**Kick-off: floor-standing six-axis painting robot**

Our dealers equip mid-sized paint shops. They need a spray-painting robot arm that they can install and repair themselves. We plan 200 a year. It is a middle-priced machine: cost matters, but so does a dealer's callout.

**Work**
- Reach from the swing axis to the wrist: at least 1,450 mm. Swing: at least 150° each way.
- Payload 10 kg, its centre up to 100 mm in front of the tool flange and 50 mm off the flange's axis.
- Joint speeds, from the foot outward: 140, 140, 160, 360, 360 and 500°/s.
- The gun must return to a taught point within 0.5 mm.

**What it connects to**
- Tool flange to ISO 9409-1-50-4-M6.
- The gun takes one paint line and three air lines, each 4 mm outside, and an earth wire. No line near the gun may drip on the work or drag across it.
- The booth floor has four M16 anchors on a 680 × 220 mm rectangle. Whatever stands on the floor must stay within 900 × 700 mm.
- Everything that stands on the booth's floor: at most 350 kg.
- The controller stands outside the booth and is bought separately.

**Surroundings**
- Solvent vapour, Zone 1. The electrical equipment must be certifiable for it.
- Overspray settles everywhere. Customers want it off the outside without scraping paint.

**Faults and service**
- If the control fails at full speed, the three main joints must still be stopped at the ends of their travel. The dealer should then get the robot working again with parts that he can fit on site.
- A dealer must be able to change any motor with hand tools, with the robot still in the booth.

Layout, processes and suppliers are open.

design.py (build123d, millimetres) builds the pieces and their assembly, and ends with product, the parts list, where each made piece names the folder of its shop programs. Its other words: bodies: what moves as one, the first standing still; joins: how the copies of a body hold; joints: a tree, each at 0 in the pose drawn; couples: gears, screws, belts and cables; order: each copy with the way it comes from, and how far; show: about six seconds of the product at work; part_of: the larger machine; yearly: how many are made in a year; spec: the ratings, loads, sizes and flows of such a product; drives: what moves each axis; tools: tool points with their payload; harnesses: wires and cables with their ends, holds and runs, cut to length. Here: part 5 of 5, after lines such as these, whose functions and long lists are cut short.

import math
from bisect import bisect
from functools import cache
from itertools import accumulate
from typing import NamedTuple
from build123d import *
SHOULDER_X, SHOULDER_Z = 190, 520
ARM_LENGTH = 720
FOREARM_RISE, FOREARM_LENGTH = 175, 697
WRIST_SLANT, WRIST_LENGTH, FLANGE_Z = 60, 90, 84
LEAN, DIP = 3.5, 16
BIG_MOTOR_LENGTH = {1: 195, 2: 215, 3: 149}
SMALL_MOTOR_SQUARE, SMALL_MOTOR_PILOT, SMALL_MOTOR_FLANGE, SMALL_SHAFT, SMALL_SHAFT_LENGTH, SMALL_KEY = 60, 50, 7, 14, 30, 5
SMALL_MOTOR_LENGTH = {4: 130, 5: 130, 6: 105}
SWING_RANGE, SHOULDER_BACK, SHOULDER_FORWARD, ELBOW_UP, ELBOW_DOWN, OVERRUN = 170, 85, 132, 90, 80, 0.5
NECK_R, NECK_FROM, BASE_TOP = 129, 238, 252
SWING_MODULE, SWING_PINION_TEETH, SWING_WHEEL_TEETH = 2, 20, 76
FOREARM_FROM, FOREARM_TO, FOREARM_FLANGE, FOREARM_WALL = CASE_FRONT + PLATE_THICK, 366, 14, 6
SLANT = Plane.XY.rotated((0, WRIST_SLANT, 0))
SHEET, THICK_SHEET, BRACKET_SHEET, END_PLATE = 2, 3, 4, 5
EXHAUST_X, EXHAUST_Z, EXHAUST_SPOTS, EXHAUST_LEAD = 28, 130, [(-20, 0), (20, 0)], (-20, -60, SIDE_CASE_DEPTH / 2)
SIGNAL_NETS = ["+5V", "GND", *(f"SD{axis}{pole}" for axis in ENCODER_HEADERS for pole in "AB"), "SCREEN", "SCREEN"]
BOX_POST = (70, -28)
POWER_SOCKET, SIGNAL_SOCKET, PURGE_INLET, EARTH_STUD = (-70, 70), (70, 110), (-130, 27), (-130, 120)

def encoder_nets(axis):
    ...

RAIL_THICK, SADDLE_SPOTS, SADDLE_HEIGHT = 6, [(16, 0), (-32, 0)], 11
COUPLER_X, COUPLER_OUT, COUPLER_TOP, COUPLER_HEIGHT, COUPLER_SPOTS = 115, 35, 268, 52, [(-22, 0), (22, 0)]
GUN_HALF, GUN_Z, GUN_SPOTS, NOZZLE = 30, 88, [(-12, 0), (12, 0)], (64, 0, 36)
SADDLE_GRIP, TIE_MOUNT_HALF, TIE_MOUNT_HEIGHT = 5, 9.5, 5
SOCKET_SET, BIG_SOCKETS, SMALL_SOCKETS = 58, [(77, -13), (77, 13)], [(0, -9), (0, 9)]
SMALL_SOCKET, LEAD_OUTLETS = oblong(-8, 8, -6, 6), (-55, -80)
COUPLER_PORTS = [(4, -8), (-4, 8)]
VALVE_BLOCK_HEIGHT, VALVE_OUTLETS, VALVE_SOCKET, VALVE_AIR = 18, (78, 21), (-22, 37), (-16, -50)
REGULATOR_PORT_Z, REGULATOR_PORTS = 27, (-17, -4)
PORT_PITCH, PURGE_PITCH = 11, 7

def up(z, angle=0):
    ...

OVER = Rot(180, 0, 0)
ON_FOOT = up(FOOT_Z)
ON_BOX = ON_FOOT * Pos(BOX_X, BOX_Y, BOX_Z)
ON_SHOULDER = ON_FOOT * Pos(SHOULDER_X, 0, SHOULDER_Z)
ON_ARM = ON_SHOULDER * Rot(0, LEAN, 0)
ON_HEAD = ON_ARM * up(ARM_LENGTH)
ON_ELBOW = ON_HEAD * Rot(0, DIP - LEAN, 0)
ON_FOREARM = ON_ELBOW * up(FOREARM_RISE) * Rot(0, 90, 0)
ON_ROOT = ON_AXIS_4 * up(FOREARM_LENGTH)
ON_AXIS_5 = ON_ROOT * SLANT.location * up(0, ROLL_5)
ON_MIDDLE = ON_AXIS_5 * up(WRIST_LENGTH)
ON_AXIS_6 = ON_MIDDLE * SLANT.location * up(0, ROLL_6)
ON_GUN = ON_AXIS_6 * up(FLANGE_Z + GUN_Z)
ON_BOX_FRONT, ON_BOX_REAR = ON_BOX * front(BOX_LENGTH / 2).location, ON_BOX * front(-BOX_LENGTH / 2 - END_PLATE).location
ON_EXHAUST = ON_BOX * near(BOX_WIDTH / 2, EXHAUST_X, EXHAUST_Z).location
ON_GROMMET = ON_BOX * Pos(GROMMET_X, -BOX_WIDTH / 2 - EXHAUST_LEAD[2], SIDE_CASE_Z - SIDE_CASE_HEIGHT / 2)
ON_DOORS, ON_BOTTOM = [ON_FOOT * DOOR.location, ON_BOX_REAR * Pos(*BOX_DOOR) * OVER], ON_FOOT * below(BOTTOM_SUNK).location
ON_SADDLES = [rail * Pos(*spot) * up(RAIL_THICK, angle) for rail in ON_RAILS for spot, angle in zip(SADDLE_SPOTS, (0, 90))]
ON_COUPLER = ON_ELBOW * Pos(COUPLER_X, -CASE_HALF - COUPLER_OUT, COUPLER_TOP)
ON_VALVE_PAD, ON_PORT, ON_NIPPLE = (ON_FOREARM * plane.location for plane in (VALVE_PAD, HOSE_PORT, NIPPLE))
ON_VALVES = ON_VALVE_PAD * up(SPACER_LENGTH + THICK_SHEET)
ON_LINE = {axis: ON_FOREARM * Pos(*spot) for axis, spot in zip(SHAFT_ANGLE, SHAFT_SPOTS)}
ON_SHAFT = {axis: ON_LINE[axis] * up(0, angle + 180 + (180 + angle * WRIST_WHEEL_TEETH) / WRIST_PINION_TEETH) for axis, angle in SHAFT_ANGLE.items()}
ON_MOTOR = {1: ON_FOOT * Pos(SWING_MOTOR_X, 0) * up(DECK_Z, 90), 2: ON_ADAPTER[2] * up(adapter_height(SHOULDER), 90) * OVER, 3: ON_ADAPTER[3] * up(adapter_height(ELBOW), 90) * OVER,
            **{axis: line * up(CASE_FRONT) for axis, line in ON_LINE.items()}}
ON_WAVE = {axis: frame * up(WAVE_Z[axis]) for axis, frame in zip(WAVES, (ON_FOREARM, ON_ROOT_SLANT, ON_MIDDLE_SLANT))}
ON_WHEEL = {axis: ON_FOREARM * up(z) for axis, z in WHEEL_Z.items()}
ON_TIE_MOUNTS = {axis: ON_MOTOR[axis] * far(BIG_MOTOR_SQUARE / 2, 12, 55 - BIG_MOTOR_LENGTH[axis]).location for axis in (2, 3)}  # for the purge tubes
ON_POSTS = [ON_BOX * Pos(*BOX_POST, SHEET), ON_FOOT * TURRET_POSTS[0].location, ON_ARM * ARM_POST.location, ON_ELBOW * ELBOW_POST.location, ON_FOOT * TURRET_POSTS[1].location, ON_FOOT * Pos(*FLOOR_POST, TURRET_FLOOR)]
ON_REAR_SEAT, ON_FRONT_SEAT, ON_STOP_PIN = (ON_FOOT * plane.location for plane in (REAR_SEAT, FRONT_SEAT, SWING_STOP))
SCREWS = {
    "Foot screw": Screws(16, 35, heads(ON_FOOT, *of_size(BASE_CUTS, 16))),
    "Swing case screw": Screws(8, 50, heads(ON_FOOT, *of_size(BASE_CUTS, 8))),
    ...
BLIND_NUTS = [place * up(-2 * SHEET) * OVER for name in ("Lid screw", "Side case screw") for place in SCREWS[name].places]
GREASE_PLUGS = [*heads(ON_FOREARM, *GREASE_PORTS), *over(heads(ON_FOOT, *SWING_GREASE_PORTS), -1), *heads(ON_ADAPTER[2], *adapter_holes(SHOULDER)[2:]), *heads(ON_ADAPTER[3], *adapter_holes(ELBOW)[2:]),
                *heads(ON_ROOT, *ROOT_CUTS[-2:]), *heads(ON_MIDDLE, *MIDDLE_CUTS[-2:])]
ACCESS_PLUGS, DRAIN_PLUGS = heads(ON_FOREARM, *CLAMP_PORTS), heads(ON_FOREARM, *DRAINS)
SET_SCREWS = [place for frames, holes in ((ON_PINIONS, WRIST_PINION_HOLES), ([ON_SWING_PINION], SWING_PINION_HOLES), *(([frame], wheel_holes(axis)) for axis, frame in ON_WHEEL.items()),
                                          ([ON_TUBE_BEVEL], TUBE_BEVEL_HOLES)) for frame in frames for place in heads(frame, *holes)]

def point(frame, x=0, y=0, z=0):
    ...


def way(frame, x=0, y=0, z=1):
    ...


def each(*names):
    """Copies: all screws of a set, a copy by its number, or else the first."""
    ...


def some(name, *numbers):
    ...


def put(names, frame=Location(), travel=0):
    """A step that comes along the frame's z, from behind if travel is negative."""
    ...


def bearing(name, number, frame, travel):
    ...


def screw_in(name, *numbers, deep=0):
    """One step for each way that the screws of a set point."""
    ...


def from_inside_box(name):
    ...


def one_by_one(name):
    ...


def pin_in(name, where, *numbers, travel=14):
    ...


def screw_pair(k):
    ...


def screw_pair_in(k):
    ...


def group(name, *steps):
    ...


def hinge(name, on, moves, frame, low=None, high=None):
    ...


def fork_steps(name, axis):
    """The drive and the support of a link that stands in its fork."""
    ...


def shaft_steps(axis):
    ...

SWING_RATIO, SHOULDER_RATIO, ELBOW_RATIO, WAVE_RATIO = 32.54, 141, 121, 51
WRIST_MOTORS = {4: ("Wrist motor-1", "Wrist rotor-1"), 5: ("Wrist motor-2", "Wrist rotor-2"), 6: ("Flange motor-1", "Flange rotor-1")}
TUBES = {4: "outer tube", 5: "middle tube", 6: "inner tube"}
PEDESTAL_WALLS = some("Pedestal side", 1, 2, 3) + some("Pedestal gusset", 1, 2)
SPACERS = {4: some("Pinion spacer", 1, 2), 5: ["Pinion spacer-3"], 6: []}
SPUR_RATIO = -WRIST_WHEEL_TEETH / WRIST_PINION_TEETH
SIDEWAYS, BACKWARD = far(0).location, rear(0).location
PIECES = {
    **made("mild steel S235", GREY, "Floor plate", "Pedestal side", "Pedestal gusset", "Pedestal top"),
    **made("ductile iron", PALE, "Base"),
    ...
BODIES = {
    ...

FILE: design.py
    "forearm": each("Elbow housing", "Elbow carrier", "Elbow carrier screw", "Trunnion-2", "Elbow trunnion screw", "Support bearing inner-2", "Tail gasket", "Neck gasket", "Tail cover", "Tail screw", "Cable post-4",
                    "Wrist motor plate", *(motor for motor, _ in WRIST_MOTORS.values()), "Wrist motor screw", "Forearm", "Forearm screw", *some("Dowel", 1, 2), *some("Shaft seal", 1, 2, 3), "Forearm liner",
                    *some("Stop pad", 1, 2, 3, 4), *some("Guide dowel", 1, 2), *some("Plate seal", 1, 2, 3), *some("Access plug", 1, 2, 3), *some("Drain plug", 1, 2), "Hose port", "Hose wiper", "Port screw", "Grease nipple",
                    "Forearm tube", "Gear case screw", *some("Grease plug", 1, 2, 3), *some("Shaft bearing outer", 1, 2, 3), *some("Tip bearing outer", 1, 2, 3), "Outer bearing outer", "Wave case-1", "Root ring screw",
                    "Hose bracket", "Bracket screw", "Hose coupler", "Coupler screw", *some("Spacer", 1, 2, 3, 4), "Valve plate", "Valve plate screw", "Valve block", "Paint regulator", "Valve screw", "Earth screw-2"),
    **{f"shaft {k + 3}": [WRIST_MOTORS[k + 3][1], *(f"{name}-{k}" for name in ("Coupling spider", "Set screw", "Drive shaft", "Wrist pinion", "Shaft bearing inner", "Tip bearing inner")),
                          *some("Key", k, k + 3, k + 6), *some("Coupling hub", k, k + 3), *SPACERS[k + 3]] for k in (1, 2, 3)},
    "outer tube": each("Outer tube", "Outer wheel", "Set screw-5", "Outer bearing inner", "Middle bearing outer-1", "Wave input-1", *screw_pair(6)),
    "middle tube": each("Middle tube", "Middle wheel", "Tube bevel", "Large shim-1", *some("Set screw", 6, 8), *some("Middle bearing inner", 1, 2), "Inner bearing outer", "Bevel bearing outer-1"),
    "inner tube": each("Inner tube", "Inner wheel", "Set screw-7", "Small bevel-1", "Small shim-1", *screw_pair(1), "Inner bearing inner", "Bevel bearing inner-1"),
    "wrist root": each("Wrist root", "Wave output-1", "Root body screw", "Root hub", "Middle bearing outer-2", "Wrist seal-1", "Liner seal-1", "Root liner", *some("Grease plug", 10, 11), "Wave case-2", "Middle ring screw"),
    "ring bevel": each("Ring bevel", "Large shim-2", "Wave input-2", *screw_pair(5), "Bevel bearing outer-2"),
    "idler": each("Idler tube", *some("Small bevel", 2, 3), *some("Small shim", 2, 3), *screw_pair(2), *screw_pair(3), *some("Bevel bearing inner", 2, 3)),
    "wrist middle": each("Wrist middle", "Wave output-2", "Middle body screw", "Middle hub", "Bevel bearing outer-3", "Wrist seal-2", "Liner seal-2", "Middle liner", *some("Grease plug", 12, 13),
                         "Small wave case", "Flange ring screw"),
    "flange shaft": each("Flange shaft", "Small bevel-4", "Small shim-4", "Small wave input", *screw_pair(4), *screw_pair(7)),
    "flange": each("Tool flange", "Small wave output", "Flange screw", "Liner seal-3", "Gun bracket-1", "Gun bracket-2", "Tool screw", "Spray gun", "Gun screw", "Earth screw-3"),
}

PRESSED = [
    ("Shoulder input-1", "Shoulder rotor-1"), ("Elbow input-1", "Elbow rotor-1"),
    *((f"{name} bearing inner-{k}", f"Drive shaft-{k}") for name in ("Shaft", "Tip") for k in (1, 2, 3)),
    ("Centre bearing inner-1", "Cable tube-1"), ("Centre bearing outer-1", "Swing wheel-1"), *((f"Blind nut-{k}", "Box body-1" if k <= 6 else "Side case-1") for k in range(1, 11)),
    ("Cable tube-1", "Base-1"), ("Tube bush-1", "Cable tube-1"), ("Tube bush-2", "Cable tube-1"), *((standoff, "Box body-1") for standoff in some("Standoff", *range(1, 7))),
    ("Stop dog-1", "Upper arm-1"), ("Grommet-1", "Side case-1"), ("Root liner-1", "Wrist root-1"), ("Middle liner-1", "Wrist middle-1"),
    *((f"Coupling spider-{k}", f"Coupling hub-{hub}") for k in (1, 2, 3) for hub in (k, k + 3)),  # its legs are squeezed between the jaws, and drawn as they sit
    ("Support bearing inner-1", "Trunnion-1"), ("Support bearing inner-2", "Trunnion-2"),
    ("Outer bearing outer-1", "Forearm tube-1"), ("Middle bearing inner-1", "Middle wheel-1"), ("Middle bearing inner-2", "Tube bevel-1"), ("Inner bearing inner-1", "Inner wheel-1"),
    # Pins are m6 in reamed holes and seals have an oversize rim; both are drawn at their nominal size
    ("Swing seal-1", "Turret-1"), ("Motor seal-1", "Swing motor-1"), ("Input seal-1", "Shoulder adapter-1"), ("Input seal-2", "Elbow adapter-1"), ("Trunnion seal-1", "Turret-1"), ("Trunnion seal-2", "Upper arm-1"),
    *((seal, "Forearm-1") for seal in some("Shaft seal", 1, 2, 3)), ("Wrist seal-1", "Wrist root-1"), ("Wrist seal-2", "Wrist middle-1"), *zip(some("Liner seal", 1, 2, 3), each("Wrist root", "Wrist middle", "Tool flange")),
    *((seal, "Wrist motor plate-1") for seal in some("Plate seal", 1, 2, 3)), ("Hose wiper-1", "Hose port-1"),
    *((f"{pin}-{k}", seat) for pin, seat in (("Guide dowel", "Wrist motor plate-1"), ("Dowel", "Forearm tube-1"), ("Foot dowel", "Pedestal top-1")) for k in (1, 2)),
]

BONDED = [  # slip fits with a retaining compound that parts with hand tools
    ("Support bearing outer-1", "Turret-1"), ("Support bearing outer-2", "Upper arm-1"), ("Stop pin-1", "Base-1"), ("Swing dog-1", "Turret-1"),
    ("Forearm liner-1", "Forearm-1"), ("Forearm liner-1", "Hose port-1"),
    *(pair for k in (1, 2, 3) for pair in ((f"Shaft bearing outer-{k}", "Forearm-1"), (f"Tip bearing outer-{k}", "Forearm tube-1"))),
    ("Outer bearing inner-1", "Outer tube-1"), ("Middle bearing outer-1", "Outer wheel-1"), ("Middle bearing outer-2", "Root hub-1"), ("Inner bearing outer-1", "Middle wheel-1"),
    *zip(some("Bevel bearing outer", 1, 2, 3), each("Tube bevel", "Ring bevel", "Middle hub")), *zip(some("Bevel bearing inner", 1, 2, 3), each("Inner tube", "Idler tube", "Idler tube")),
    *((f"{name} wheel-1", f"{name} tube-1") for name in ("Outer", "Middle", "Inner")), ("Tube bevel-1", "Middle tube-1"), *zip(some("Small bevel", 1, 2, 3, 4), each("Inner tube", "Idler tube", "Idler tube", "Flange shaft")),
    ("Outer tube-1", "Wave input-1"), ("Ring bevel-1", "Wave input-2"), ("Flange shaft-1", "Small wave input-1"), ("Root hub-1", "Wave output-1"), ("Middle hub-1", "Wave output-2"),
]

JOINTS = [
    # Each range is that of the joint alone; the controller keeps the gun off the floor and off the arm
    hinge("axis 1", "base", "turret", ON_FOOT * up(BASE_TOP + 20), -SWING_RANGE, SWING_RANGE),
    hinge("axis 2", "turret", "upper arm", ON_SHOULDER * SIDEWAYS, -SHOULDER_BACK - LEAN, SHOULDER_FORWARD - LEAN),
    hinge("axis 3", "upper arm", "forearm", ON_HEAD * SIDEWAYS, -ELBOW_UP - DIP + LEAN, ELBOW_DOWN - DIP + LEAN),  # from square; fully up, the tail nears the upper arm
    hinge("axis 4", "forearm", "wrist root", ON_WAVE[4], -190, 190),
    hinge("axis 5", "wrist root", "wrist middle", ON_WAVE[5], -180, 180),
    hinge("axis 6", "wrist middle", "flange", ON_WAVE[6], -360, 360),
    hinge("swing wheel", "base", "swing wheel", ON_FOOT * up(BASE_TOP)),
    hinge("rotor 1", "base", "rotor 1", ON_MOTOR[1]),
    hinge("rotor 2", "turret", "rotor 2", ON_MOTOR[2] * OVER),
    hinge("rotor 3", "upper arm", "rotor 3", ON_MOTOR[3] * OVER),
    *(hinge(f"shaft {axis}", "forearm", f"shaft {axis}", ON_LINE[axis] * up(FOREARM_TO)) for axis in (4, 5, 6)),
    *(hinge(tube, "forearm", tube, ON_WHEEL[axis]) for axis, tube in TUBES.items()),
    hinge("ring bevel", "wrist root", "ring bevel", ON_WAVE[5]),
    hinge("idler", "wrist middle", "idler", ON_WAVE[5]),
    hinge("flange shaft", "wrist middle", "flange shaft", ON_WAVE[6]),
]

COUPLES = [
    {"follows": "swing wheel", "drive": "axis 1", "ratio": -SWING_RATIO, "between": each("Swing input", "Swing carrier"), "unit": True},
    {"follows": "rotor 1", "drive": "swing wheel", "ratio": -SWING_WHEEL_TEETH / SWING_PINION_TEETH, "between": each("Swing pinion", "Swing wheel")},
    {"follows": "rotor 2", "drive": "axis 2", "ratio": SHOULDER_RATIO, "between": each("Shoulder input", "Shoulder carrier"), "unit": True},
    {"follows": "rotor 3", "drive": "axis 3", "ratio": ELBOW_RATIO, "between": each("Elbow input", "Elbow carrier"), "unit": True},
    *({"follows": follower, "drive": f"axis {axis}", "ratio": WAVE_RATIO, "between": [name.format("input"), name.format("output")], "unit": True}
      for axis, follower, name in ((4, "outer tube", "Wave {}-1"), (5, "ring bevel", "Wave {}-2"), (6, "flange shaft", "Small wave {}-1"))),
    {"follows": "idler", "drive": "flange shaft", "ratio": 1, "between": some("Small bevel", 3, 4)},
    # Beside the 51 turns for its own axis, the middle tube makes one with axis 4, and the inner tube one with each of axes 4 and 5. The controller adds these; the couples leave them out
    {"follows": "middle tube", "drive": "ring bevel", "ratio": 1, "between": each("Tube bevel", "Ring bevel")},
    {"follows": "inner tube", "drive": "idler", "ratio": 1, "between": some("Small bevel", 1, 2)},
    *({"follows": f"shaft {axis}", "drive": tube, "ratio": SPUR_RATIO, "between": [f"Wrist pinion-{axis - 3}", BODIES[tube][1]]} for axis, tube in TUBES.items()),
]

FOREARM_STEPS = [
    put("Forearm tube"), put("Dowel-1, Dowel-2", ON_FOREARM, -30), put("Grease nipple", ON_NIPPLE, 20), bearing("Outer bearing", 1, ON_FOREARM, -80),
    group("reducer 4", put("Wave case-1, Wave output-1, Wave input-1"), put("Outer tube", ON_FOREARM, -20), *screw_pair_in(6)), put("@reducer 4", ON_FOREARM, 230), *screw_in("Root ring screw"),
    put("Root hub", ON_FOREARM, 20), put("Outer wheel", ON_FOREARM, -80), *pin_in("Set screw", SET_SCREWS, 5, travel=80),
    group("middle tube", put("Tube bevel"), put("Large shim-1", ON_FOREARM, -20), bearing("Middle bearing", 2, ON_FOREARM, -20), put("Middle tube", ON_FOREARM, -30), *pin_in("Set screw", SET_SCREWS, 8)),
    put("@middle tube", ON_FOREARM, 290),
    group("middle wheel", put("Middle wheel"), bearing("Middle bearing", 1, ON_FOREARM, 20)), put("@middle wheel", ON_FOREARM, -60), *pin_in("Set screw", SET_SCREWS, 6, travel=80),
    group("inner tube", put("Inner tube"), put("Small bevel-1", ON_FOREARM, 20), *screw_pair_in(1), put("Small shim-1", ON_FOREARM, -320), bearing("Bevel bearing", 1, ON_FOREARM, -320)),
    put("@inner tube", ON_FOREARM, 340),
    group("inner wheel", put("Inner wheel"), bearing("Inner bearing", 1, ON_FOREARM, 20)), put("@inner wheel", ON_FOREARM, -60), *pin_in("Set screw", SET_SCREWS, 7, travel=80),
    *shaft_steps(4), *shaft_steps(5), *shaft_steps(6), put(", ".join(some("Grease plug", 1, 2, 3)), ON_ELBOW, -20),
    group("forearm shell", put("Forearm"), put(", ".join(some("Shaft seal", 1, 2, 3)), ON_FOREARM, 30), put("Forearm liner", ON_FOREARM, -570),
          put("Hose port", ON_PORT, 50), *screw_in("Port screw"), put("Hose wiper", ON_PORT, 20), *pin_in("Drain plug", DRAIN_PLUGS, 1, 2)),
    put("@forearm shell", ON_FOREARM, -350), *screw_in("Gear case screw"),
    *({"put": [f"Key-{axis}"], "path": [way(shaft, 6, 0, 0), way(shaft, z=-60)]} for axis, shaft in ON_SHAFT.items()),
    put(", ".join(some("Coupling hub", 4, 5, 6)), ON_FOREARM, -60), *pin_in("Access plug", ACCESS_PLUGS, 1, 2, 3),
    group("wrist root", put("Wrist root"), put("Wrist seal-1, Liner seal-1", ON_FOREARM, -80), put("Root liner", ON_AXIS_5, 50), *pin_in("Grease plug", GREASE_PLUGS, 10, 11)),
    put("@wrist root", ON_FOREARM, 90), *screw_in("Root body screw", deep=90),
    group("idler", put("Idler tube"), put("Small bevel-2", ON_AXIS_5, -20), *screw_pair_in(2), put("Small shim-2", ON_AXIS_5, 70), bearing("Bevel bearing", 2, ON_AXIS_5, 70)),
    group("reducer 5", put("Wave case-2, Wave output-2, Wave input-2"), put("Large shim-2", ON_AXIS_5, -20), put("Ring bevel", ON_AXIS_5, -20), *screw_pair_in(5), put("@idler", ON_AXIS_5, -80)),
    put("@reducer 5", ON_AXIS_5, 90), *screw_in("Middle ring screw"),
    put("Middle hub", ON_AXIS_5, 40), bearing("Bevel bearing", 3, ON_AXIS_5, 30), put("Small shim-3", ON_AXIS_5, 30), put("Small bevel-3", ON_AXIS_5, 30), *screw_pair_in(3),
    group("wrist middle", put("Wrist middle"), put("Wrist seal-2, Liner seal-2", ON_AXIS_5, -50), put("Middle liner", ON_AXIS_6, 50), *pin_in("Grease plug", GREASE_PLUGS, 12, 13)),
    put("@wrist middle", ON_AXIS_5, 60), *screw_in("Middle body screw", deep=70),
    group("reducer 6", put("Small wave case, Small wave output, Small wave input"), put("Flange shaft", ON_AXIS_6, -20), *screw_pair_in(7),
          put("Small shim-4", ON_AXIS_6, -20), put("Small bevel-4", ON_AXIS_6, -20), *screw_pair_in(4)),
    put("@reducer 6", ON_AXIS_6, 80), *screw_in("Flange ring screw"),
    group("tool flange", put("Tool flange"), put("Liner seal-3", ON_AXIS_6, -40)), put("@tool flange", ON_AXIS_6, 40), *screw_in("Flange screw"),
]

ELBOW_STEPS = [
    put("Elbow housing"), {"put": ["Cable post-4"], "path": [way(ON_ELBOW, 0, -12, 0), way(ON_ELBOW, 0, 0, 26), way(ON_ELBOW, -50, 0, 0)]},
    *(put(f"Stop pad-{k}", SIDEWAYS, 60) for k in (2, 1, 3, 4)),
    group("wrist motors", put("Wrist motor plate"), put("Guide dowel-1, Guide dowel-2", ON_FOREARM, 30), put(", ".join(some("Plate seal", 1, 2, 3)), ON_FOREARM, -20),
          *(put(", ".join(motor), ON_FOREARM, -40) for motor in WRIST_MOTORS.values()), *screw_in("Wrist motor screw"),
          *({"put": [f"Key-{axis + 3}"], "path": [way(shaft, 6, 0, 0), way(shaft, z=40)]} for axis, shaft in ON_SHAFT.items()),
          *(put(", ".join(three), ON_FOREARM, 30) for three in (some("Coupling hub", 1, 2, 3), some("Coupling spider", 1, 2, 3)))),
    put("@wrist motors", ON_FOREARM, 160),
]

BOX_STEPS = [
    put("Box body"), put(", ".join(some("Standoff", *range(1, 7))), ON_BOX, -20), *pin_in("Blind nut", BLIND_NUTS, *range(1, 7)),
    put("Box front", ON_BOX_FRONT, 20), put("Connector plate", BACKWARD, 20), put("Cable post-1", ON_BOX, 240), put("Post nut", ON_BOX, -20),
    put("Purge exhaust", ON_EXHAUST, 20), from_inside_box("Exhaust screw"),
    group("side case", put("Side case"), *({"put": [f"Blind nut-{k}"], "path": [[0, -3, 0], [0, 0, 30 if k % 2 else -30], [0, 30, 0]]} for k in range(7, 11)), put("Grommet", ON_BOX, -10)),
    put("@side case", ON_EXHAUST, 40), from_inside_box("Side case screw"),
]

ORDER = [
    put("Turret"), put("Eyebolt-1, Eyebolt-2", ON_FOOT, 30), put("Pointer plate", BACKWARD, 80), *screw_in("Pointer screw"),
    put("Swing seal, Swing dog", ON_FOOT, -90), put("Swing case, Swing carrier, Swing input", ON_FOOT, -90), *screw_in("Swing carrier screw"),
    put("Swing wheel", ON_FOOT, -20), *screw_in("Swing wheel screw"),
    group("base", put("Base"), put("Cable tube", ON_FOOT, 70), bearing("Centre bearing", 1, ON_FOOT, 130), put("Tube bush-1", ON_FOOT, -230), put("Tube bush-2, Stop pin", ON_FOOT, 90), put("Stop cap", ON_FOOT, 30),
          *(put(f"Grease plug-{k}", GREASE_PLUGS[k - 1], 30) for k in (4, 5))), put("@base", ON_FOOT, -130), *screw_in("Swing case screw"),
    group("swing motor", put("Swing motor, Swing rotor"), put("Motor seal", ON_FOOT, 40), put("Swing pinion", ON_FOOT, 40), *pin_in("Set screw", SET_SCREWS, 4)),
    put("@swing motor", ON_FOOT, -250), *screw_in("Swing motor screw"),
    put("Cable post-2", SIDEWAYS, -100), put("Cable post-5", SIDEWAYS, 100), {"put": ["Cable post-6"], "path": [[0, 0, 9], [0, -120, 0]]}, put("Buffer", ON_REAR_SEAT, 40), put("Front buffer", ON_FRONT_SEAT, 40),
    group("upper arm", put("Upper arm"), put("Stop plate", SIDEWAYS, -70), *screw_in("Stop plate screw"), put("Cable post-3", SIDEWAYS, 130), put("Stop dog", ON_ARM, 330)),
    put("@upper arm", ON_FOOT, 420), *fork_steps("Shoulder", 2),
    group("elbow", *ELBOW_STEPS), put("@elbow", ON_ELBOW, 300), *fork_steps("Elbow", 3),
    group("forearm", *FOREARM_STEPS), put("@forearm", ON_FOREARM, 70), *one_by_one("Forearm screw"),
    put("Box gasket", BACKWARD, 40), group("box", *BOX_STEPS), put("@box", BACKWARD, 100), *screw_in("Box screw"),
    put("Power socket, Signal socket, Purge inlet", BACKWARD, 20), *screw_in("Socket screw"), *screw_in("Earth screw", 1), put("Encoder board", ON_BOX, 240), *screw_in("Board screw"),
    put("Tail gasket, Neck gasket", ON_FOREARM, -140),
    put("Bottom gasket", ON_BOTTOM, 20), put("Bottom cover", ON_BOTTOM, 20), *screw_in("Bottom screw"),  # the harness's loop is formed through the open foot
    group("lid", put("Box lid"), put("Lid gasket", ON_BOX, -100), put("Zero plate", ON_BOX, 10)), put("@lid") | {"path": [[0, 0, 12], [-260, 0, 0]]}, *screw_in("Lid screw"),
    *(put(name) | {"path": [way(ON_DOORS[0], z=10), [0, 0, 8], way(ON_DOORS[0], z=40)]} for name in ("Door gasket", "Base door")), put("Door gasket-2", BACKWARD, 30), put("Base door-2", BACKWARD, 30),
    *screw_in("Door screw"), put("Hood gasket", BACKWARD, 80), put("Rear hood", BACKWARD, 80), *screw_in("Hood screw"),
    put("Side gasket-1, Shoulder gasket-1, Elbow gasket-1", SIDEWAYS, -40), put("Turret plate-1, Shoulder cover, Elbow cover", SIDEWAYS, -60),
    put("Side gasket-2, Shoulder gasket-2, Elbow gasket-2, Hatch gasket", SIDEWAYS, 240), put("Turret plate-2, Shoulder motor cover, Elbow motor cover, Hatch plate", SIDEWAYS, 240),
    *screw_in("Turret plate screw"), *screw_in("Shoulder cover screw"), *screw_in("Elbow cover screw"), *screw_in("Hatch screw"),
    put("Tail cover", ON_FOREARM, -140), *screw_in("Tail screw"),
    put("Hose rail-1, Hose rail-2", SIDEWAYS, -30), *screw_in("Rail screw"), put(", ".join(some("Saddle", 1, 2, 3, 4)), SIDEWAYS, -30), *screw_in("Saddle screw"),
    put("Hose bracket", SIDEWAYS, -30), *screw_in("Bracket screw"), put("Hose coupler", ON_COUPLER, -20), *screw_in("Coupler screw"),
    put(", ".join(some("Spacer", 1, 2, 3, 4)), ON_VALVES, 30),
    group("valves", put("Valve plate"), put("Valve block, Paint regulator", ON_VALVES, 20), *screw_in("Valve screw")), put("@valves", ON_VALVES, 30), *screw_in("Valve plate screw"),
    put("Gun bracket-1, Gun bracket-2", ON_AXIS_6, 20), *screw_in("Tool screw"), put("Spray gun", ON_AXIS_6, 50), *screw_in("Gun screw"), *screw_in("Earth screw", 2, 3),
    group("pedestal", put("Floor plate"), *(put(wall, ON_FOOT, 150) for wall in PEDESTAL_WALLS), put("Pedestal top", ON_FOOT, 20), put(", ".join(some("Anchor", 1, 2, 3, 4) + some("Foot dowel", 1, 2)), ON_FOOT, 40)),
    put("@pedestal", ON_FOOT, -40), *one_by_one("Foot screw"),
    put("Drum wrap, Band wrap") | {"in_place": "wound"},
]


# ---------------------------------------------------------------- wiring
# The controller stands in its own cabinet outside the booth, with the six servo amplifiers, the brake outputs and the stop circuit that cuts them.
#   200 V, three phases, one amplifier a motor, which guards it against overload: 7.5, 9.5, 4.5, 2.8, 2.8 and 1.6 A, through the power socket on fine-stranded single wires
#   24 V, one brake output a motor: 0.8 A on axes 1 to 3 and 0.3 A on the wrist, on two more wires
#   5 V, 0.5 A, for the six encoders, and their serial pairs: signal socket, encoder board, one screened cable each. The screens go through the board to the signal socket
#   3.6 V from the board's cell keeps the encoders' turn counts
#   Three tubes take the purge air to the far ends of the motor rooms. It comes back through the castings, and its only way out is the exhaust unit.
#   That unit's two switches are on Ex ia barriers: the controller gives power once the flow has lasted for five changes of air, and cuts it when the pressure falls
#   12 V, 0.1 A, for the paint valves comes from an Ex ia barrier in the paint cabinet along the hose pack. Its earth core goes on to the coupler, the valves and the gun

MOTOR_WIRES = {1: (1.5, 7.5), 2: (1.5, 9.5), 3: (0.75, 4.5), 4: (0.5, 2.8), 5: (0.5, 2.8), 6: (0.5, 1.6)}  # mm2, amps
MOTORS = {1: "Swing motor-1", 2: "Shoulder motor-1", 3: "Elbow motor-1", **{axis: motor for axis, (motor, _) in WRIST_MOTORS.items()}}
SMALL_PLUGS = ("Mini-Fit 2x3", "Micro-Fit 2x4")  # on axis 3 too, where they pass the 18 mm gap round the motor's adapter
ON_DECK = ON_ELBOW * up(FOREARM_RISE)


def led(frame, *spots):
    return [point(frame, *spot) for spot in spots]


def wide_bend(frame):
    """Through a wrist body's duct: from its outer wall to the inner one and back."""
    return [*led(frame, (-3, 0, -42), (5.5, 0, -3)), *led(frame * SLANT.location, (-3, 0, 42))]


def tie(copy, frame, at, along):
    return {"tie": copy, **breakout(frame, at, along)}


def breakout(frame, at, along):
    return {"at": point(frame, *at), "along": way(frame, *along)}


def end(copy, by, frame, at, out=(0, 0, 1), **more):
    return {"on": copy, "by": by, "at": point(frame, *at), "out": way(frame, *out), **more}


def motor_ends(axis):
    frame = ON_MOTOR[axis]
    if axis == 6:
        return inline_ends(1, "Flange {}")
    if axis <= 3:
        plugs, spots, z, out = SMALL_PLUGS if axis == 3 else ("M17 6", "M12 8"), BIG_SOCKETS, SOCKET_SET - BIG_MOTOR_LENGTH[axis], 1
    else:
        plugs, spots, z, out = SMALL_PLUGS, SMALL_SOCKETS, -SMALL_MOTOR_LENGTH[axis] - 4, -1
    return {f"{name} {axis}": end(MOTORS[axis], plug, frame, (*spot, z), (0, 0, out), row=way(frame, 1, 0, 0), keyed="numbered, and cut to length") for name, plug, spot in zip(("motor", "encoder"), plugs, spots)}


def inline_ends(out, other):
    """The axis 6 motor lies under the other two, so its leads end in plugs behind theirs."""
    return {f"{name} 6": {"by": plug, "body": "forearm", "at": point(ON_ELBOW, -50, 0, z), "out": way(ON_ELBOW, -out, 0, 0), "row": [0, 1, 0], "mates": f"{other.format(name)}.{name} 6", "keyed": "numbered, and cut to length"}
            for name, plug, z in zip(("motor", "encoder"), SMALL_PLUGS, (216, 196))}


def power_cores(axis):
    (size, amps), brake = MOTOR_WIRES[axis], 0.8 if axis <= 3 else 0.3
    return [(f"U{axis}", size, "red", amps), (f"V{axis}", size, "white", amps), (f"W{axis}", size, "black", amps), ("PE", size, "green-yellow", 0), (f"BRAKE{axis}+", 0.34, "brown", brake), (f"BRAKE{axis}-", 0.34, "blue", brake)]


def power_wires(axis, start, first_pin=0):
    return [[net, f"{start}.{first_pin + k}", f"motor {axis}.{k}", f"{size} mm2 PTFE flex 600 V {colour}", amps] for k, (net, size, colour, amps) in enumerate(power_cores(axis), 1)]


def encoder_cable(axis, start):
    cores = zip(encoder_nets(axis), ("red", "black", "orange", "grey", "blue", "white", "green"))
    return {"kind": "7x0.08 screened robot cable", "d": 4.3, "from": start, "to": f"encoder {axis}", "cores": [[net, str(k), str(k), colour, 0.08] for k, (net, colour) in enumerate(cores, 1)]}  # the seventh is the screen's drain wire


def purge_outlet(body, frame, at, out):
    return {"by": "open", "body": body, "at": point(frame, *at), "out": way(frame, *out)}


def tubing(use):
    return "nylon" if use.endswith("air") else "antistatic PTFE"


def hose(name, size, kind, start, run, finish):
    return {"name": name, "ends": {"in": start, "out": finish}, "runs": [["in", *run, "out"]], "cables": [{"kind": f"{kind} hose {size[0]}x{size[1]}", "d": size[0], "from": "in", "to": "out"}]}


ARM_HARNESS = {
    "name": "Arm", "after": "Neck gasket-1",
    "ends": {
        "power": end("Power socket-1", "heavy-duty 40", ON_BOX_REAR, (*POWER_SOCKET, 8), row=[0, 1, 0], amps=16, fitted_in_place=True),  # its crimp contacts go in after threading
        "signal": end("Signal socket-1", "M23 19", ON_BOX_REAR, (*SIGNAL_SOCKET, 8)),
        "earth": end("Earth screw-1", "ring M5", ON_BOX_REAR, (*EARTH_STUD, END_PLATE), (0, 1, 0), row=[1, 0, 0]),
        "air": end("Purge inlet-1", "fitting", ON_BOX_REAR, (*PURGE_INLET, 8), row=[0, 1, 0], pitch=PURGE_PITCH),
        **{f"air {axis}": purge_outlet(body, ON_TIE_MOUNTS[axis], (0, 35, TIE_MOUNT_HEIGHT + 2), (0, -1, 0)) for axis, body in ((2, "turret"), (3, "upper arm"))},
        "air 4": purge_outlet("forearm", ON_ELBOW, (-85, 0, 238), (-1, 0, -0.3)),
        **{f"J{k}": {"board": "Encoder board-1", "ref": f"J{k}", "keyed": "numbered, and cut to length"} for k in range(1, 8)},
        **{name: plug for axis in MOTORS for name, plug in motor_ends(axis).items()},
    },

    "holds": {
        "board": breakout(ON_BOX, (-10, 20, 88), (0, -1, -0.2)),
        "box": tie("Cable post-1", ON_BOX, (BOX_POST[0], BOX_POST[1] - 15, 34), (1, 0, 0.3)),
        "base": breakout(ON_FOOT, (20, 77, 172), (1, 0.2, 0)),
        "floor": tie("Cable post-6", ON_POSTS[5], (15, -2, 28), (0, -1, 0.05)),
        **{f"tie {axis}": tie(f"Tie mount-{axis - 1}", mount, (0, 0, TIE_MOUNT_HEIGHT + 2), (0, 1, 0)) for axis, mount in ON_TIE_MOUNTS.items()},
        "turret": tie("Cable post-2", ON_POSTS[1], (0, 13, 26), (1, 0.2, 0)),
        "far cheek": tie("Cable post-5", ON_POSTS[4], (0, -10, 26), (1, -0.1, 0)),
        "shoulder": breakout(ON_FOOT, (SHOULDER_X, 195, 420), (0, 1, 0.5)),
        "arm": tie("Cable post-3", ON_POSTS[2], (14, 0, 28), (0, -1, 0)),
        "head": breakout(ON_ARM, (0, 86, 590), (0, 0.2, 1)),
        "elbow": tie("Cable post-4", ON_POSTS[3], (7, 10, 26), (-0.85, 0.55, 0)),
        "tail": breakout(ON_ELBOW, (-150, 0, 208), (1, 0, 0.1)),
    },
    "runs": [
        ["power", 235, *led(ON_BOX, (-20, -90, 110), (-60, -125, 175), (-100, -130, 165)), "earth"],
        ["power", 137, *led(ON_BOX, (20, -58, 42)), "box"],
        *([f"J{k}", length, "board"] for k, length in enumerate((110, 100, 95, 100, 110, 120), 1)),
        ["board", 152, *led(ON_BOX, (-4, -20, 62), (24, -40, 32)), "box"],
        {"via": ["box", 305, *led(ON_FOOT, (-160, 20, 100), (-60, 60, 150)), "base"], "cover": "braid"}, ["base", 120, "motor 1"], ["base", 100, "encoder 1"],
        ["air", 215, *led(ON_BOX, (-40, -110, 28), (20, -60, 26)), "box"],
        {"via": ["box", 900, *led(ON_FOOT, (-172, 6, 80), (-128, -30, 58), (-112, -90, 36), (-58, -142, 28), (2, -110, 28), (6, -50, 36), (0, -6, 80), (0, 0, 130), (0, 0, 300)), "floor"], "cover": "braid"},
        {"via": ["floor", 480, *led(ON_FOOT, (-30, -116, 352), (-90, -90, 346), (-98, 0, 342), (-70, 80, 348), (10, 104, 358)), "far cheek",
                 200, *led(ON_FOOT, (145, 112, 366), (180, 122, 392), (188, 160, 407)), "shoulder"], "cover": "braid"}, ["shoulder", 80, "motor 2"], ["shoulder", 90, "encoder 2"],
        ["shoulder", 188, *led(ON_SHOULDER, (50, 240, -72)), "tie 2", 36, "air 2"],
        {"via": ["floor", 115, *led(ON_FOOT, (10, -104, 359), (38, -118, 360)), "turret",
                 710, *led(ON_FOOT, (150, -112, 392), (172, -135, 440), (184, -168, 490), (SHOULDER_X, -120, SHOULDER_Z)), *led(ON_ARM, (0, -50, 0), (-4, 0, 50), (-12, 0, 180)), "arm",
                 700, *led(ON_ARM, (-10, -40, 470), (-6, -85, 560), (0, -90, 615), (0, -135, 675), (0, -112, ARM_LENGTH)), *led(ON_ELBOW, (0, -45, 0), (-28, 0, 28), (-62, 2, 80)), "elbow"], "cover": "braid"},
        {"via": ["arm", 290, *led(ON_ARM, (-10, 42, 470), (-4, 82, 535)), "head"], "cover": "braid"},
        *(["head", 165, *led(ON_ARM, (x, 104, 625), (x, 136, 627)), f"{name} 3"] for name, x in (("motor", -10), ("encoder", 10))),
        ["head", 222, *led(ON_HEAD, (22, 104, -91), (40, 140, -82), (66, 185, -45)), "tie 3", 36, "air 3"],
        {"via": ["elbow", 155, *led(ON_ELBOW, (-140, 0, 134), (-180, 0, 172)), "tail"], "cover": "braid"},
        *(["tail", length, name] for name, length in {"motor 4": 145, "encoder 4": 150, "motor 5": 150, "encoder 5": 145, "motor 6": 88, "encoder 6": 100, "air 4": 72}.items()),
    ],
    "wires": [["PE", "power.40", "earth.1", "2.5 mm2 green-yellow"],
              *(wire for axis in MOTORS for wire in power_wires(axis, "power", 6 * axis - 6))],
    "cables": [*(encoder_cable(axis, f"J{axis}") for axis in MOTORS), *({"kind": "nylon hose 4x2.5, purge air", "d": 4, "from": "air", "to": f"air {axis}"} for axis in (2, 3, 4))],
}
MOTOR_LEADS = [{
    "name": f"Flange {name}", "after": "Neck gasket-1",
    "ends": {"lead": end(MOTORS[6], "lead", ON_MOTOR[6], (-SMALL_MOTOR_SQUARE / 2 - 4, 0, z), (-1, 0, 0)), f"{name} 6": inline_ends(-1, "Arm")[f"{name} 6"]},
    "runs": [{"via": ["lead", length, f"{name} 6"], "cover": "sleeve"}], **content,
} for name, z, length, content in zip(("motor", "encoder"), LEAD_OUTLETS, (145, 110), ({"wires": power_wires(6, "lead")}, {"cables": [encoder_cable(6, "lead")]}))]
SIGNAL_LEAD = {
    "name": "Signal", "after": "Neck gasket-1", "ends": {name: ARM_HARNESS["ends"].pop(name) for name in ("signal", "J7")},
    "runs": [{"via": ["signal", 175, *led(ON_BOX, (-10, 92, 112), (-36, 124, 92)), "J7"], "cover": "twisted"}],
    "wires": [[net, f"signal.{k}", f"J7.{k}", "AWG24 " + {"+5V": "red", "GND": "black"}.get(net, ("white", "blue")[k % 2]), 0.5 if k < 3 else 0.05] for k, net in enumerate(SIGNAL_NETS, 1)],
}
EXHAUST_CABLE = {
    "name": "Purge switches", "after": "Purge exhaust-1",
    "ends": {"unit": end("Purge exhaust-1", "M8 4", ON_EXHAUST, EXHAUST_LEAD, (0, -1, 0), fitted_in_place=True), "booth": {"by": "open", "at": [-290, 420, 3], "out": [0, -1, 0]}},
    "holds": {"grommet": {"by": "Grommet-1", "after": "@side case", **breakout(ON_GROMMET, (0, 0, SHEET / 2), (0, 0, -1))}},
    "runs": [["unit", 39, "grommet", 640, [-296, -100, 150], [-294, 100, 150], [-290, 290, 50], "booth"]],  # under the box to the far side
    "cables": [{"kind": "4x0.25 blue cable", "d": 5, "from": "unit", "to": "booth",
                "cores": [[net, str(k), str(k), colour, 0.01] for k, (net, colour) in enumerate(zip(("FLOW+", "FLOW-", "PRESSURE+", "PRESSURE-"), ("brown", "white", "blue", "black")), 1)]}],
}

# Three colours with their returns, thinner and air come up outside the arm in one sleeve; the valve cable runs beside it. What solvent wets is PTFE
SUPPLY_HOSES = {**{f"{line} {k}": (10, 8) for line in ("colour", "return") for k in (1, 2, 3)}, "thinner": (10, 8), "dump": (10, 8), "atomising air": (12, 9), "pilot air": (12, 9)}
BOOTH, TO_ROBOT = (-545, -575, 24), [-0.4, 0.9, 0]
BASE_LOOP = [(-577, -379, 22), (-464, -248, 26), (-287, -285, 42), (-112, -305, 46), (45, -290, 130), (0, -230, 291), (-114, -199, 435), (-145, -194, 530)]
SHOULDER_LOOP = [(-22, -205, 625), (99, -232, 616), (208, -236, 645), (265, -232, 754), (258, -200, 888)]
HOSE_PACK = {
    "name": "Hose pack",
    "ends": {"booth": {"by": "open", "at": BOOTH, "out": TO_ROBOT}, "coupler": end("Hose coupler-1", "mould", ON_COUPLER, (-4, 3, -COUPLER_HEIGHT), (0, 0, -1))},
    "holds": {"turret": tie("Saddle-1", ON_SADDLES[0], (0, 0, SADDLE_HEIGHT + 21), (-1, -1.7, 0.05)), "arm": tie("Saddle-3", ON_SADDLES[2], (0, 0, SADDLE_HEIGHT + 21), (-0.1, 1, 0.1))},
    "runs": [{"via": ["booth", 1500, *led(Pos(), *BASE_LOOP), "turret", 935, *led(Pos(), *SHOULDER_LOOP), [222, -160, 1023], "arm",
                      540, [215, -190, 1300], [255, -205, 1418], [335, -175, 1511], "coupler"], "cover": "yellow sleeve"}],
    "cables": [{"kind": f"yellow {tubing(use)} hose {d}x{bore}, {use}", "d": d, "from": "booth", "to": "coupler"} for use, (d, bore) in SUPPLY_HOSES.items()],
}
VALVE_CORES = [[net, str(k), str(k), colour, 0.1] for k, (net, colour) in enumerate((("12V", "brown"), ("BUS A", "white"), ("0V", "blue"), ("BUS B", "black"), ("PE", "green-yellow")), 1)]
BESIDE = Pos(-6, -28, 0)
VALVE_CABLE = {
    "name": "Valve cable",
    "ends": {"booth": {"by": "open", "at": point(Pos(28, 10, -18), *BOOTH), "out": TO_ROBOT}, "coupler": end("Hose coupler-1", "M12 5", ON_COUPLER, (21, -20, -COUPLER_HEIGHT), (0, 0, -1))},
    "holds": {"turret": tie("Saddle-2", ON_SADDLES[1], (0, 0, SADDLE_HEIGHT + 5), (-1, 0.8, 0)), "arm": tie("Saddle-4", ON_SADDLES[3], (0, 0, SADDLE_HEIGHT + 5), (1, 0, 0))},
    "runs": [["booth", 1490, *led(BESIDE, *BASE_LOOP[:-1]), "turret", 860, *led(BESIDE, *SHOULDER_LOOP[1:]), [190, -172, 1023], "arm",
              555, [190, -205, 1290], [262, -238, 1385], [360, -195, 1480], "coupler"]],
    "cables": [{"kind": "5x0.75 grey robot cable", "d": 8, "from": "booth", "to": "coupler", "cores": VALVE_CORES}],
}
VALVE_LEAD = {
    "name": "Valve lead",
    "ends": {"coupler": end("Hose coupler-1", "M8 5", ON_COUPLER, (-37, 0, -10), (-1, 0, 0)), "valves": end("Valve block-1", "M8 5", ON_VALVES, (*VALVE_SOCKET, VALVE_BLOCK_HEIGHT + 10))},
    "runs": [["coupler", 680, *led(ON_DECK, (-10, -115, 112), (-65, -90, 170), (-60, -60, 250), (20, -25, 290), (133, 10, 265), (240, 34, 235)), "valves"]],
    "cables": [{"kind": "5x0.5 black cable", "d": 6, "from": "coupler", "to": "valves", "cores": VALVE_CORES}],
}
VALVE_HOSES = [
    hose("Air hose", (8, 6), "blue nylon", end("Hose coupler-1", "fitting", ON_COUPLER, (*COUPLER_PORTS[0], 10)), [295, *led(ON_DECK, (145, -105, 178), (200, -75, 214), (255, -56, 205))],
         end("Valve block-1", "fitting", ON_VALVES, (*VALVE_AIR, VALVE_BLOCK_HEIGHT + 10))),
    hose("Paint hose", (8, 6), "red antistatic PTFE", end("Hose coupler-1", "fitting", ON_COUPLER, (37, 0, -10), (1, 0, 0)), [180, *led(ON_DECK, (205, -85, 110))],
         end("Paint regulator-1", "fitting", ON_VALVES, (-41, REGULATOR_PORTS[0], REGULATOR_PORT_Z), (-1, 0, 0))),
    hose("Thinner hose", (6, 4), "black antistatic PTFE", end("Hose coupler-1", "fitting", ON_COUPLER, (*COUPLER_PORTS[1], 10)), [320, *led(ON_DECK, (90, -90, 165), (110, -30, 195), (190, -6, 160))],
         end("Paint regulator-1", "fitting", ON_VALVES, (-41, REGULATOR_PORTS[1], REGULATOR_PORT_Z), (-1, 0, 0))),
]
PURGE_HOSE = hose("Purge hose", (8, 6), "grey nylon", {"by": "open", "at": [-200, -480, 6], "out": [-0.8, 0.6, 0]}, [520, [-350, -330, 60], [-440, -170, 130]],
                  end("Purge inlet-1", "fitting", ON_BOX_REAR, (*PURGE_INLET, -16), (0, 0, -1), exit=[0, -0.6, -0.8]))

# From the valves, four 4 mm hoses and the gun's earth wire run through the lined wrist in one slippery PTFE sleeve, which fills under two fifths of the bore and turns freely in it.
# They bear a turn and a half each way; the controller limits the sum of the three rolls to one
GUN_HOSES = {
    "name": "Gun hoses",
    "ends": {"valves": end("Valve block-1", "fitting", ON_VALVES, (*VALVE_OUTLETS, VALVE_BLOCK_HEIGHT + 10), row=way(ON_VALVES, 0, 1, 0), pitch=PORT_PITCH),
             "gun": end("Spray gun-1", "fitting", ON_GUN, (0, 0, -23), (0, 0, -1), row=way(ON_GUN, 0, 1, 0), pitch=PORT_PITCH),
             **{f"earth {k}": end(f"Earth screw-{k}", "ring M5", screw, (0, 0, -1), (0, out, 0), row=way(screw)) for k, screw, out in zip((2, 3), SCREWS["Earth screw"].places[1:], (1, -1))}},
    "holds": {"rise": breakout(ON_VALVES, (68, 22, 78), (-0.6, 0, 0.8)), "flange": breakout(ON_AXIS_6, (0, 0, FLANGE_Z + 12), (0, 0, 1))},
    "runs": [["valves", 54, "rise"], ["earth 2", 70, "rise"], ["flange", 54, "gun"], ["flange", 75, "earth 3"],
             {"via": ["rise", 1095, *led(ON_DECK, (322, 26, 262), (250, 26, 262), (218, 14, 170)), *led(ON_PORT, (0, 0, 15), (0, 0, -45)), *led(ON_DECK, (227, 0, 12), (262, 0, 0), (400, 0, 0), (580, 0, 0)),
                      *wide_bend(ON_ROOT)[:2], *wide_bend(ON_MIDDLE), "flange"], "cover": "white sleeve"}],
    "wires": [["PE", "earth 2.1", "earth 3.1", "1.5 mm2 PTFE flex green-yellow"]],
    "cables": [{"kind": f"white {tubing(use)} hose 4x{bore}, {use}", "d": 4, "from": "valves", "to": "gun"} for use, bore in (("paint", 2.5), ("atomising air", 2.7), ("fan air", 2.7), ("trigger air", 2.7))],
}
HARNESSES = [ARM_HARNESS, *MOTOR_LEADS, SIGNAL_LEAD, EXHAUST_CABLE, HOSE_PACK, VALVE_CABLE, VALVE_LEAD, *VALVE_HOSES, PURGE_HOSE, GUN_HOSES]

product = {
    "name": "Six-axis painting robot",
    "yearly": 200,
    "pieces": PIECES,
    "bodies": BODIES,
    "joins": [
        *([a, b, "press"] for a, b in PRESSED),
        *([a, b, "glue"] for a, b in BONDED),
        *([f"Coupling hub-{k}", shaft, "clamp"] for k, shaft in enumerate([*(rotor for _, rotor in WRIST_MOTORS.values()), *some("Drive shaft", 1, 2, 3)], 1)),
        *([pad, "Elbow housing-1", "glue"] for pad in some("Stop pad", 1, 2, 3, 4)),
        ["Stop cap-1", "Stop pin-1", "glue"], ["Zero plate-1", "Box lid-1", "glue"], ["Tie mount-1", "Shoulder motor-1", "glue"], ["Tie mount-2", "Elbow motor-1", "glue"],
        *([side, plate, "weld"] for side in PEDESTAL_WALLS for plate in each("Floor plate", "Pedestal top")),  # MAG fillets
        ["Box front-1", "Box body-1", "weld"], ["Connector plate-1", "Box body-1", "weld"],  # TIG, airtight
        ["Drum wrap-1", "Base-1", "glue"], ["Band wrap-1", "Base-1", "glue"], ["Neck gasket-1", "Elbow housing-1", "glue"], ["Lid gasket-1", "Box lid-1", "glue"],  # self-adhesive
    ],
    "joints": JOINTS,
    "couples": COUPLES,
    "drives": [
        {"joint": "axis 1", "by": each("Swing motor", "Swing rotor"), "rated": 490, "peak": 1200, "speed": 140, "brake": True},
        {"joint": "axis 2", "by": each("Shoulder motor", "Shoulder rotor"), "rated": 950, "peak": 1800, "speed": 140, "brake": True},
        {"joint": "axis 3", "by": each("Elbow motor", "Elbow rotor"), "rated": 320, "peak": 600, "speed": 160, "brake": True},
        # The wrist is geared 62:1. With all three axes at full speed its motors run at 3730, 3800 and 5320 rpm
        {"joint": "axis 4", "by": WRIST_MOTORS[4], "rated": 50, "peak": 120, "speed": 360, "brake": True},
        {"joint": "axis 5", "by": WRIST_MOTORS[5], "rated": 40, "peak": 80, "speed": 360, "brake": True, "with": "axis 4"},
        {"joint": "axis 6", "by": WRIST_MOTORS[6], "rated": 20, "peak": 40, "speed": 500, "brake": True, "with": "axis 5"},
    ],
    "tools": [{"on": "Spray gun-1", "at": point(ON_GUN, *NOZZLE), "payload_kg": 10}],
    "harnesses": HARNESSES,
    "order": ORDER,
    "show": [
        {"move": {"axis 1": -28, "axis 2": 14, "axis 3": -6, "axis 4": 22, "axis 5": -10, "axis 6": -60}, "seconds": 1.2},
        {"move": {"axis 1": 28, "axis 4": -22, "axis 6": 60}, "seconds": 1.4},
        {"move": {"axis 2": 32, "axis 3": -32, "axis 4": -30, "axis 5": 25, "axis 6": 180}, "seconds": 1},
        {"move": {"axis 1": -28, "axis 4": 14, "axis 6": -180}, "seconds": 1.5},
        {"move": {f"axis {axis}": 0 for axis in range(1, 7)}, "seconds": 1.2},
    ],
    "part_of": "spray booth",  # it is a machine of its own, anchored in the booth's floor
    "spec": {
        "grams": 300000,  # an estimate: arm 215 kg, pedestal 80, valves and gun 5
        "flows": [{"of": "air", "bar": 0.02, "in": ARM_HARNESS["ends"][f"air {axis}"]["at"], "out": point(ON_EXHAUST, 0, EXHAUST_LEAD[1] + 5, 13), "bore": 6} for axis in (2, 3, 4)],
    },
}
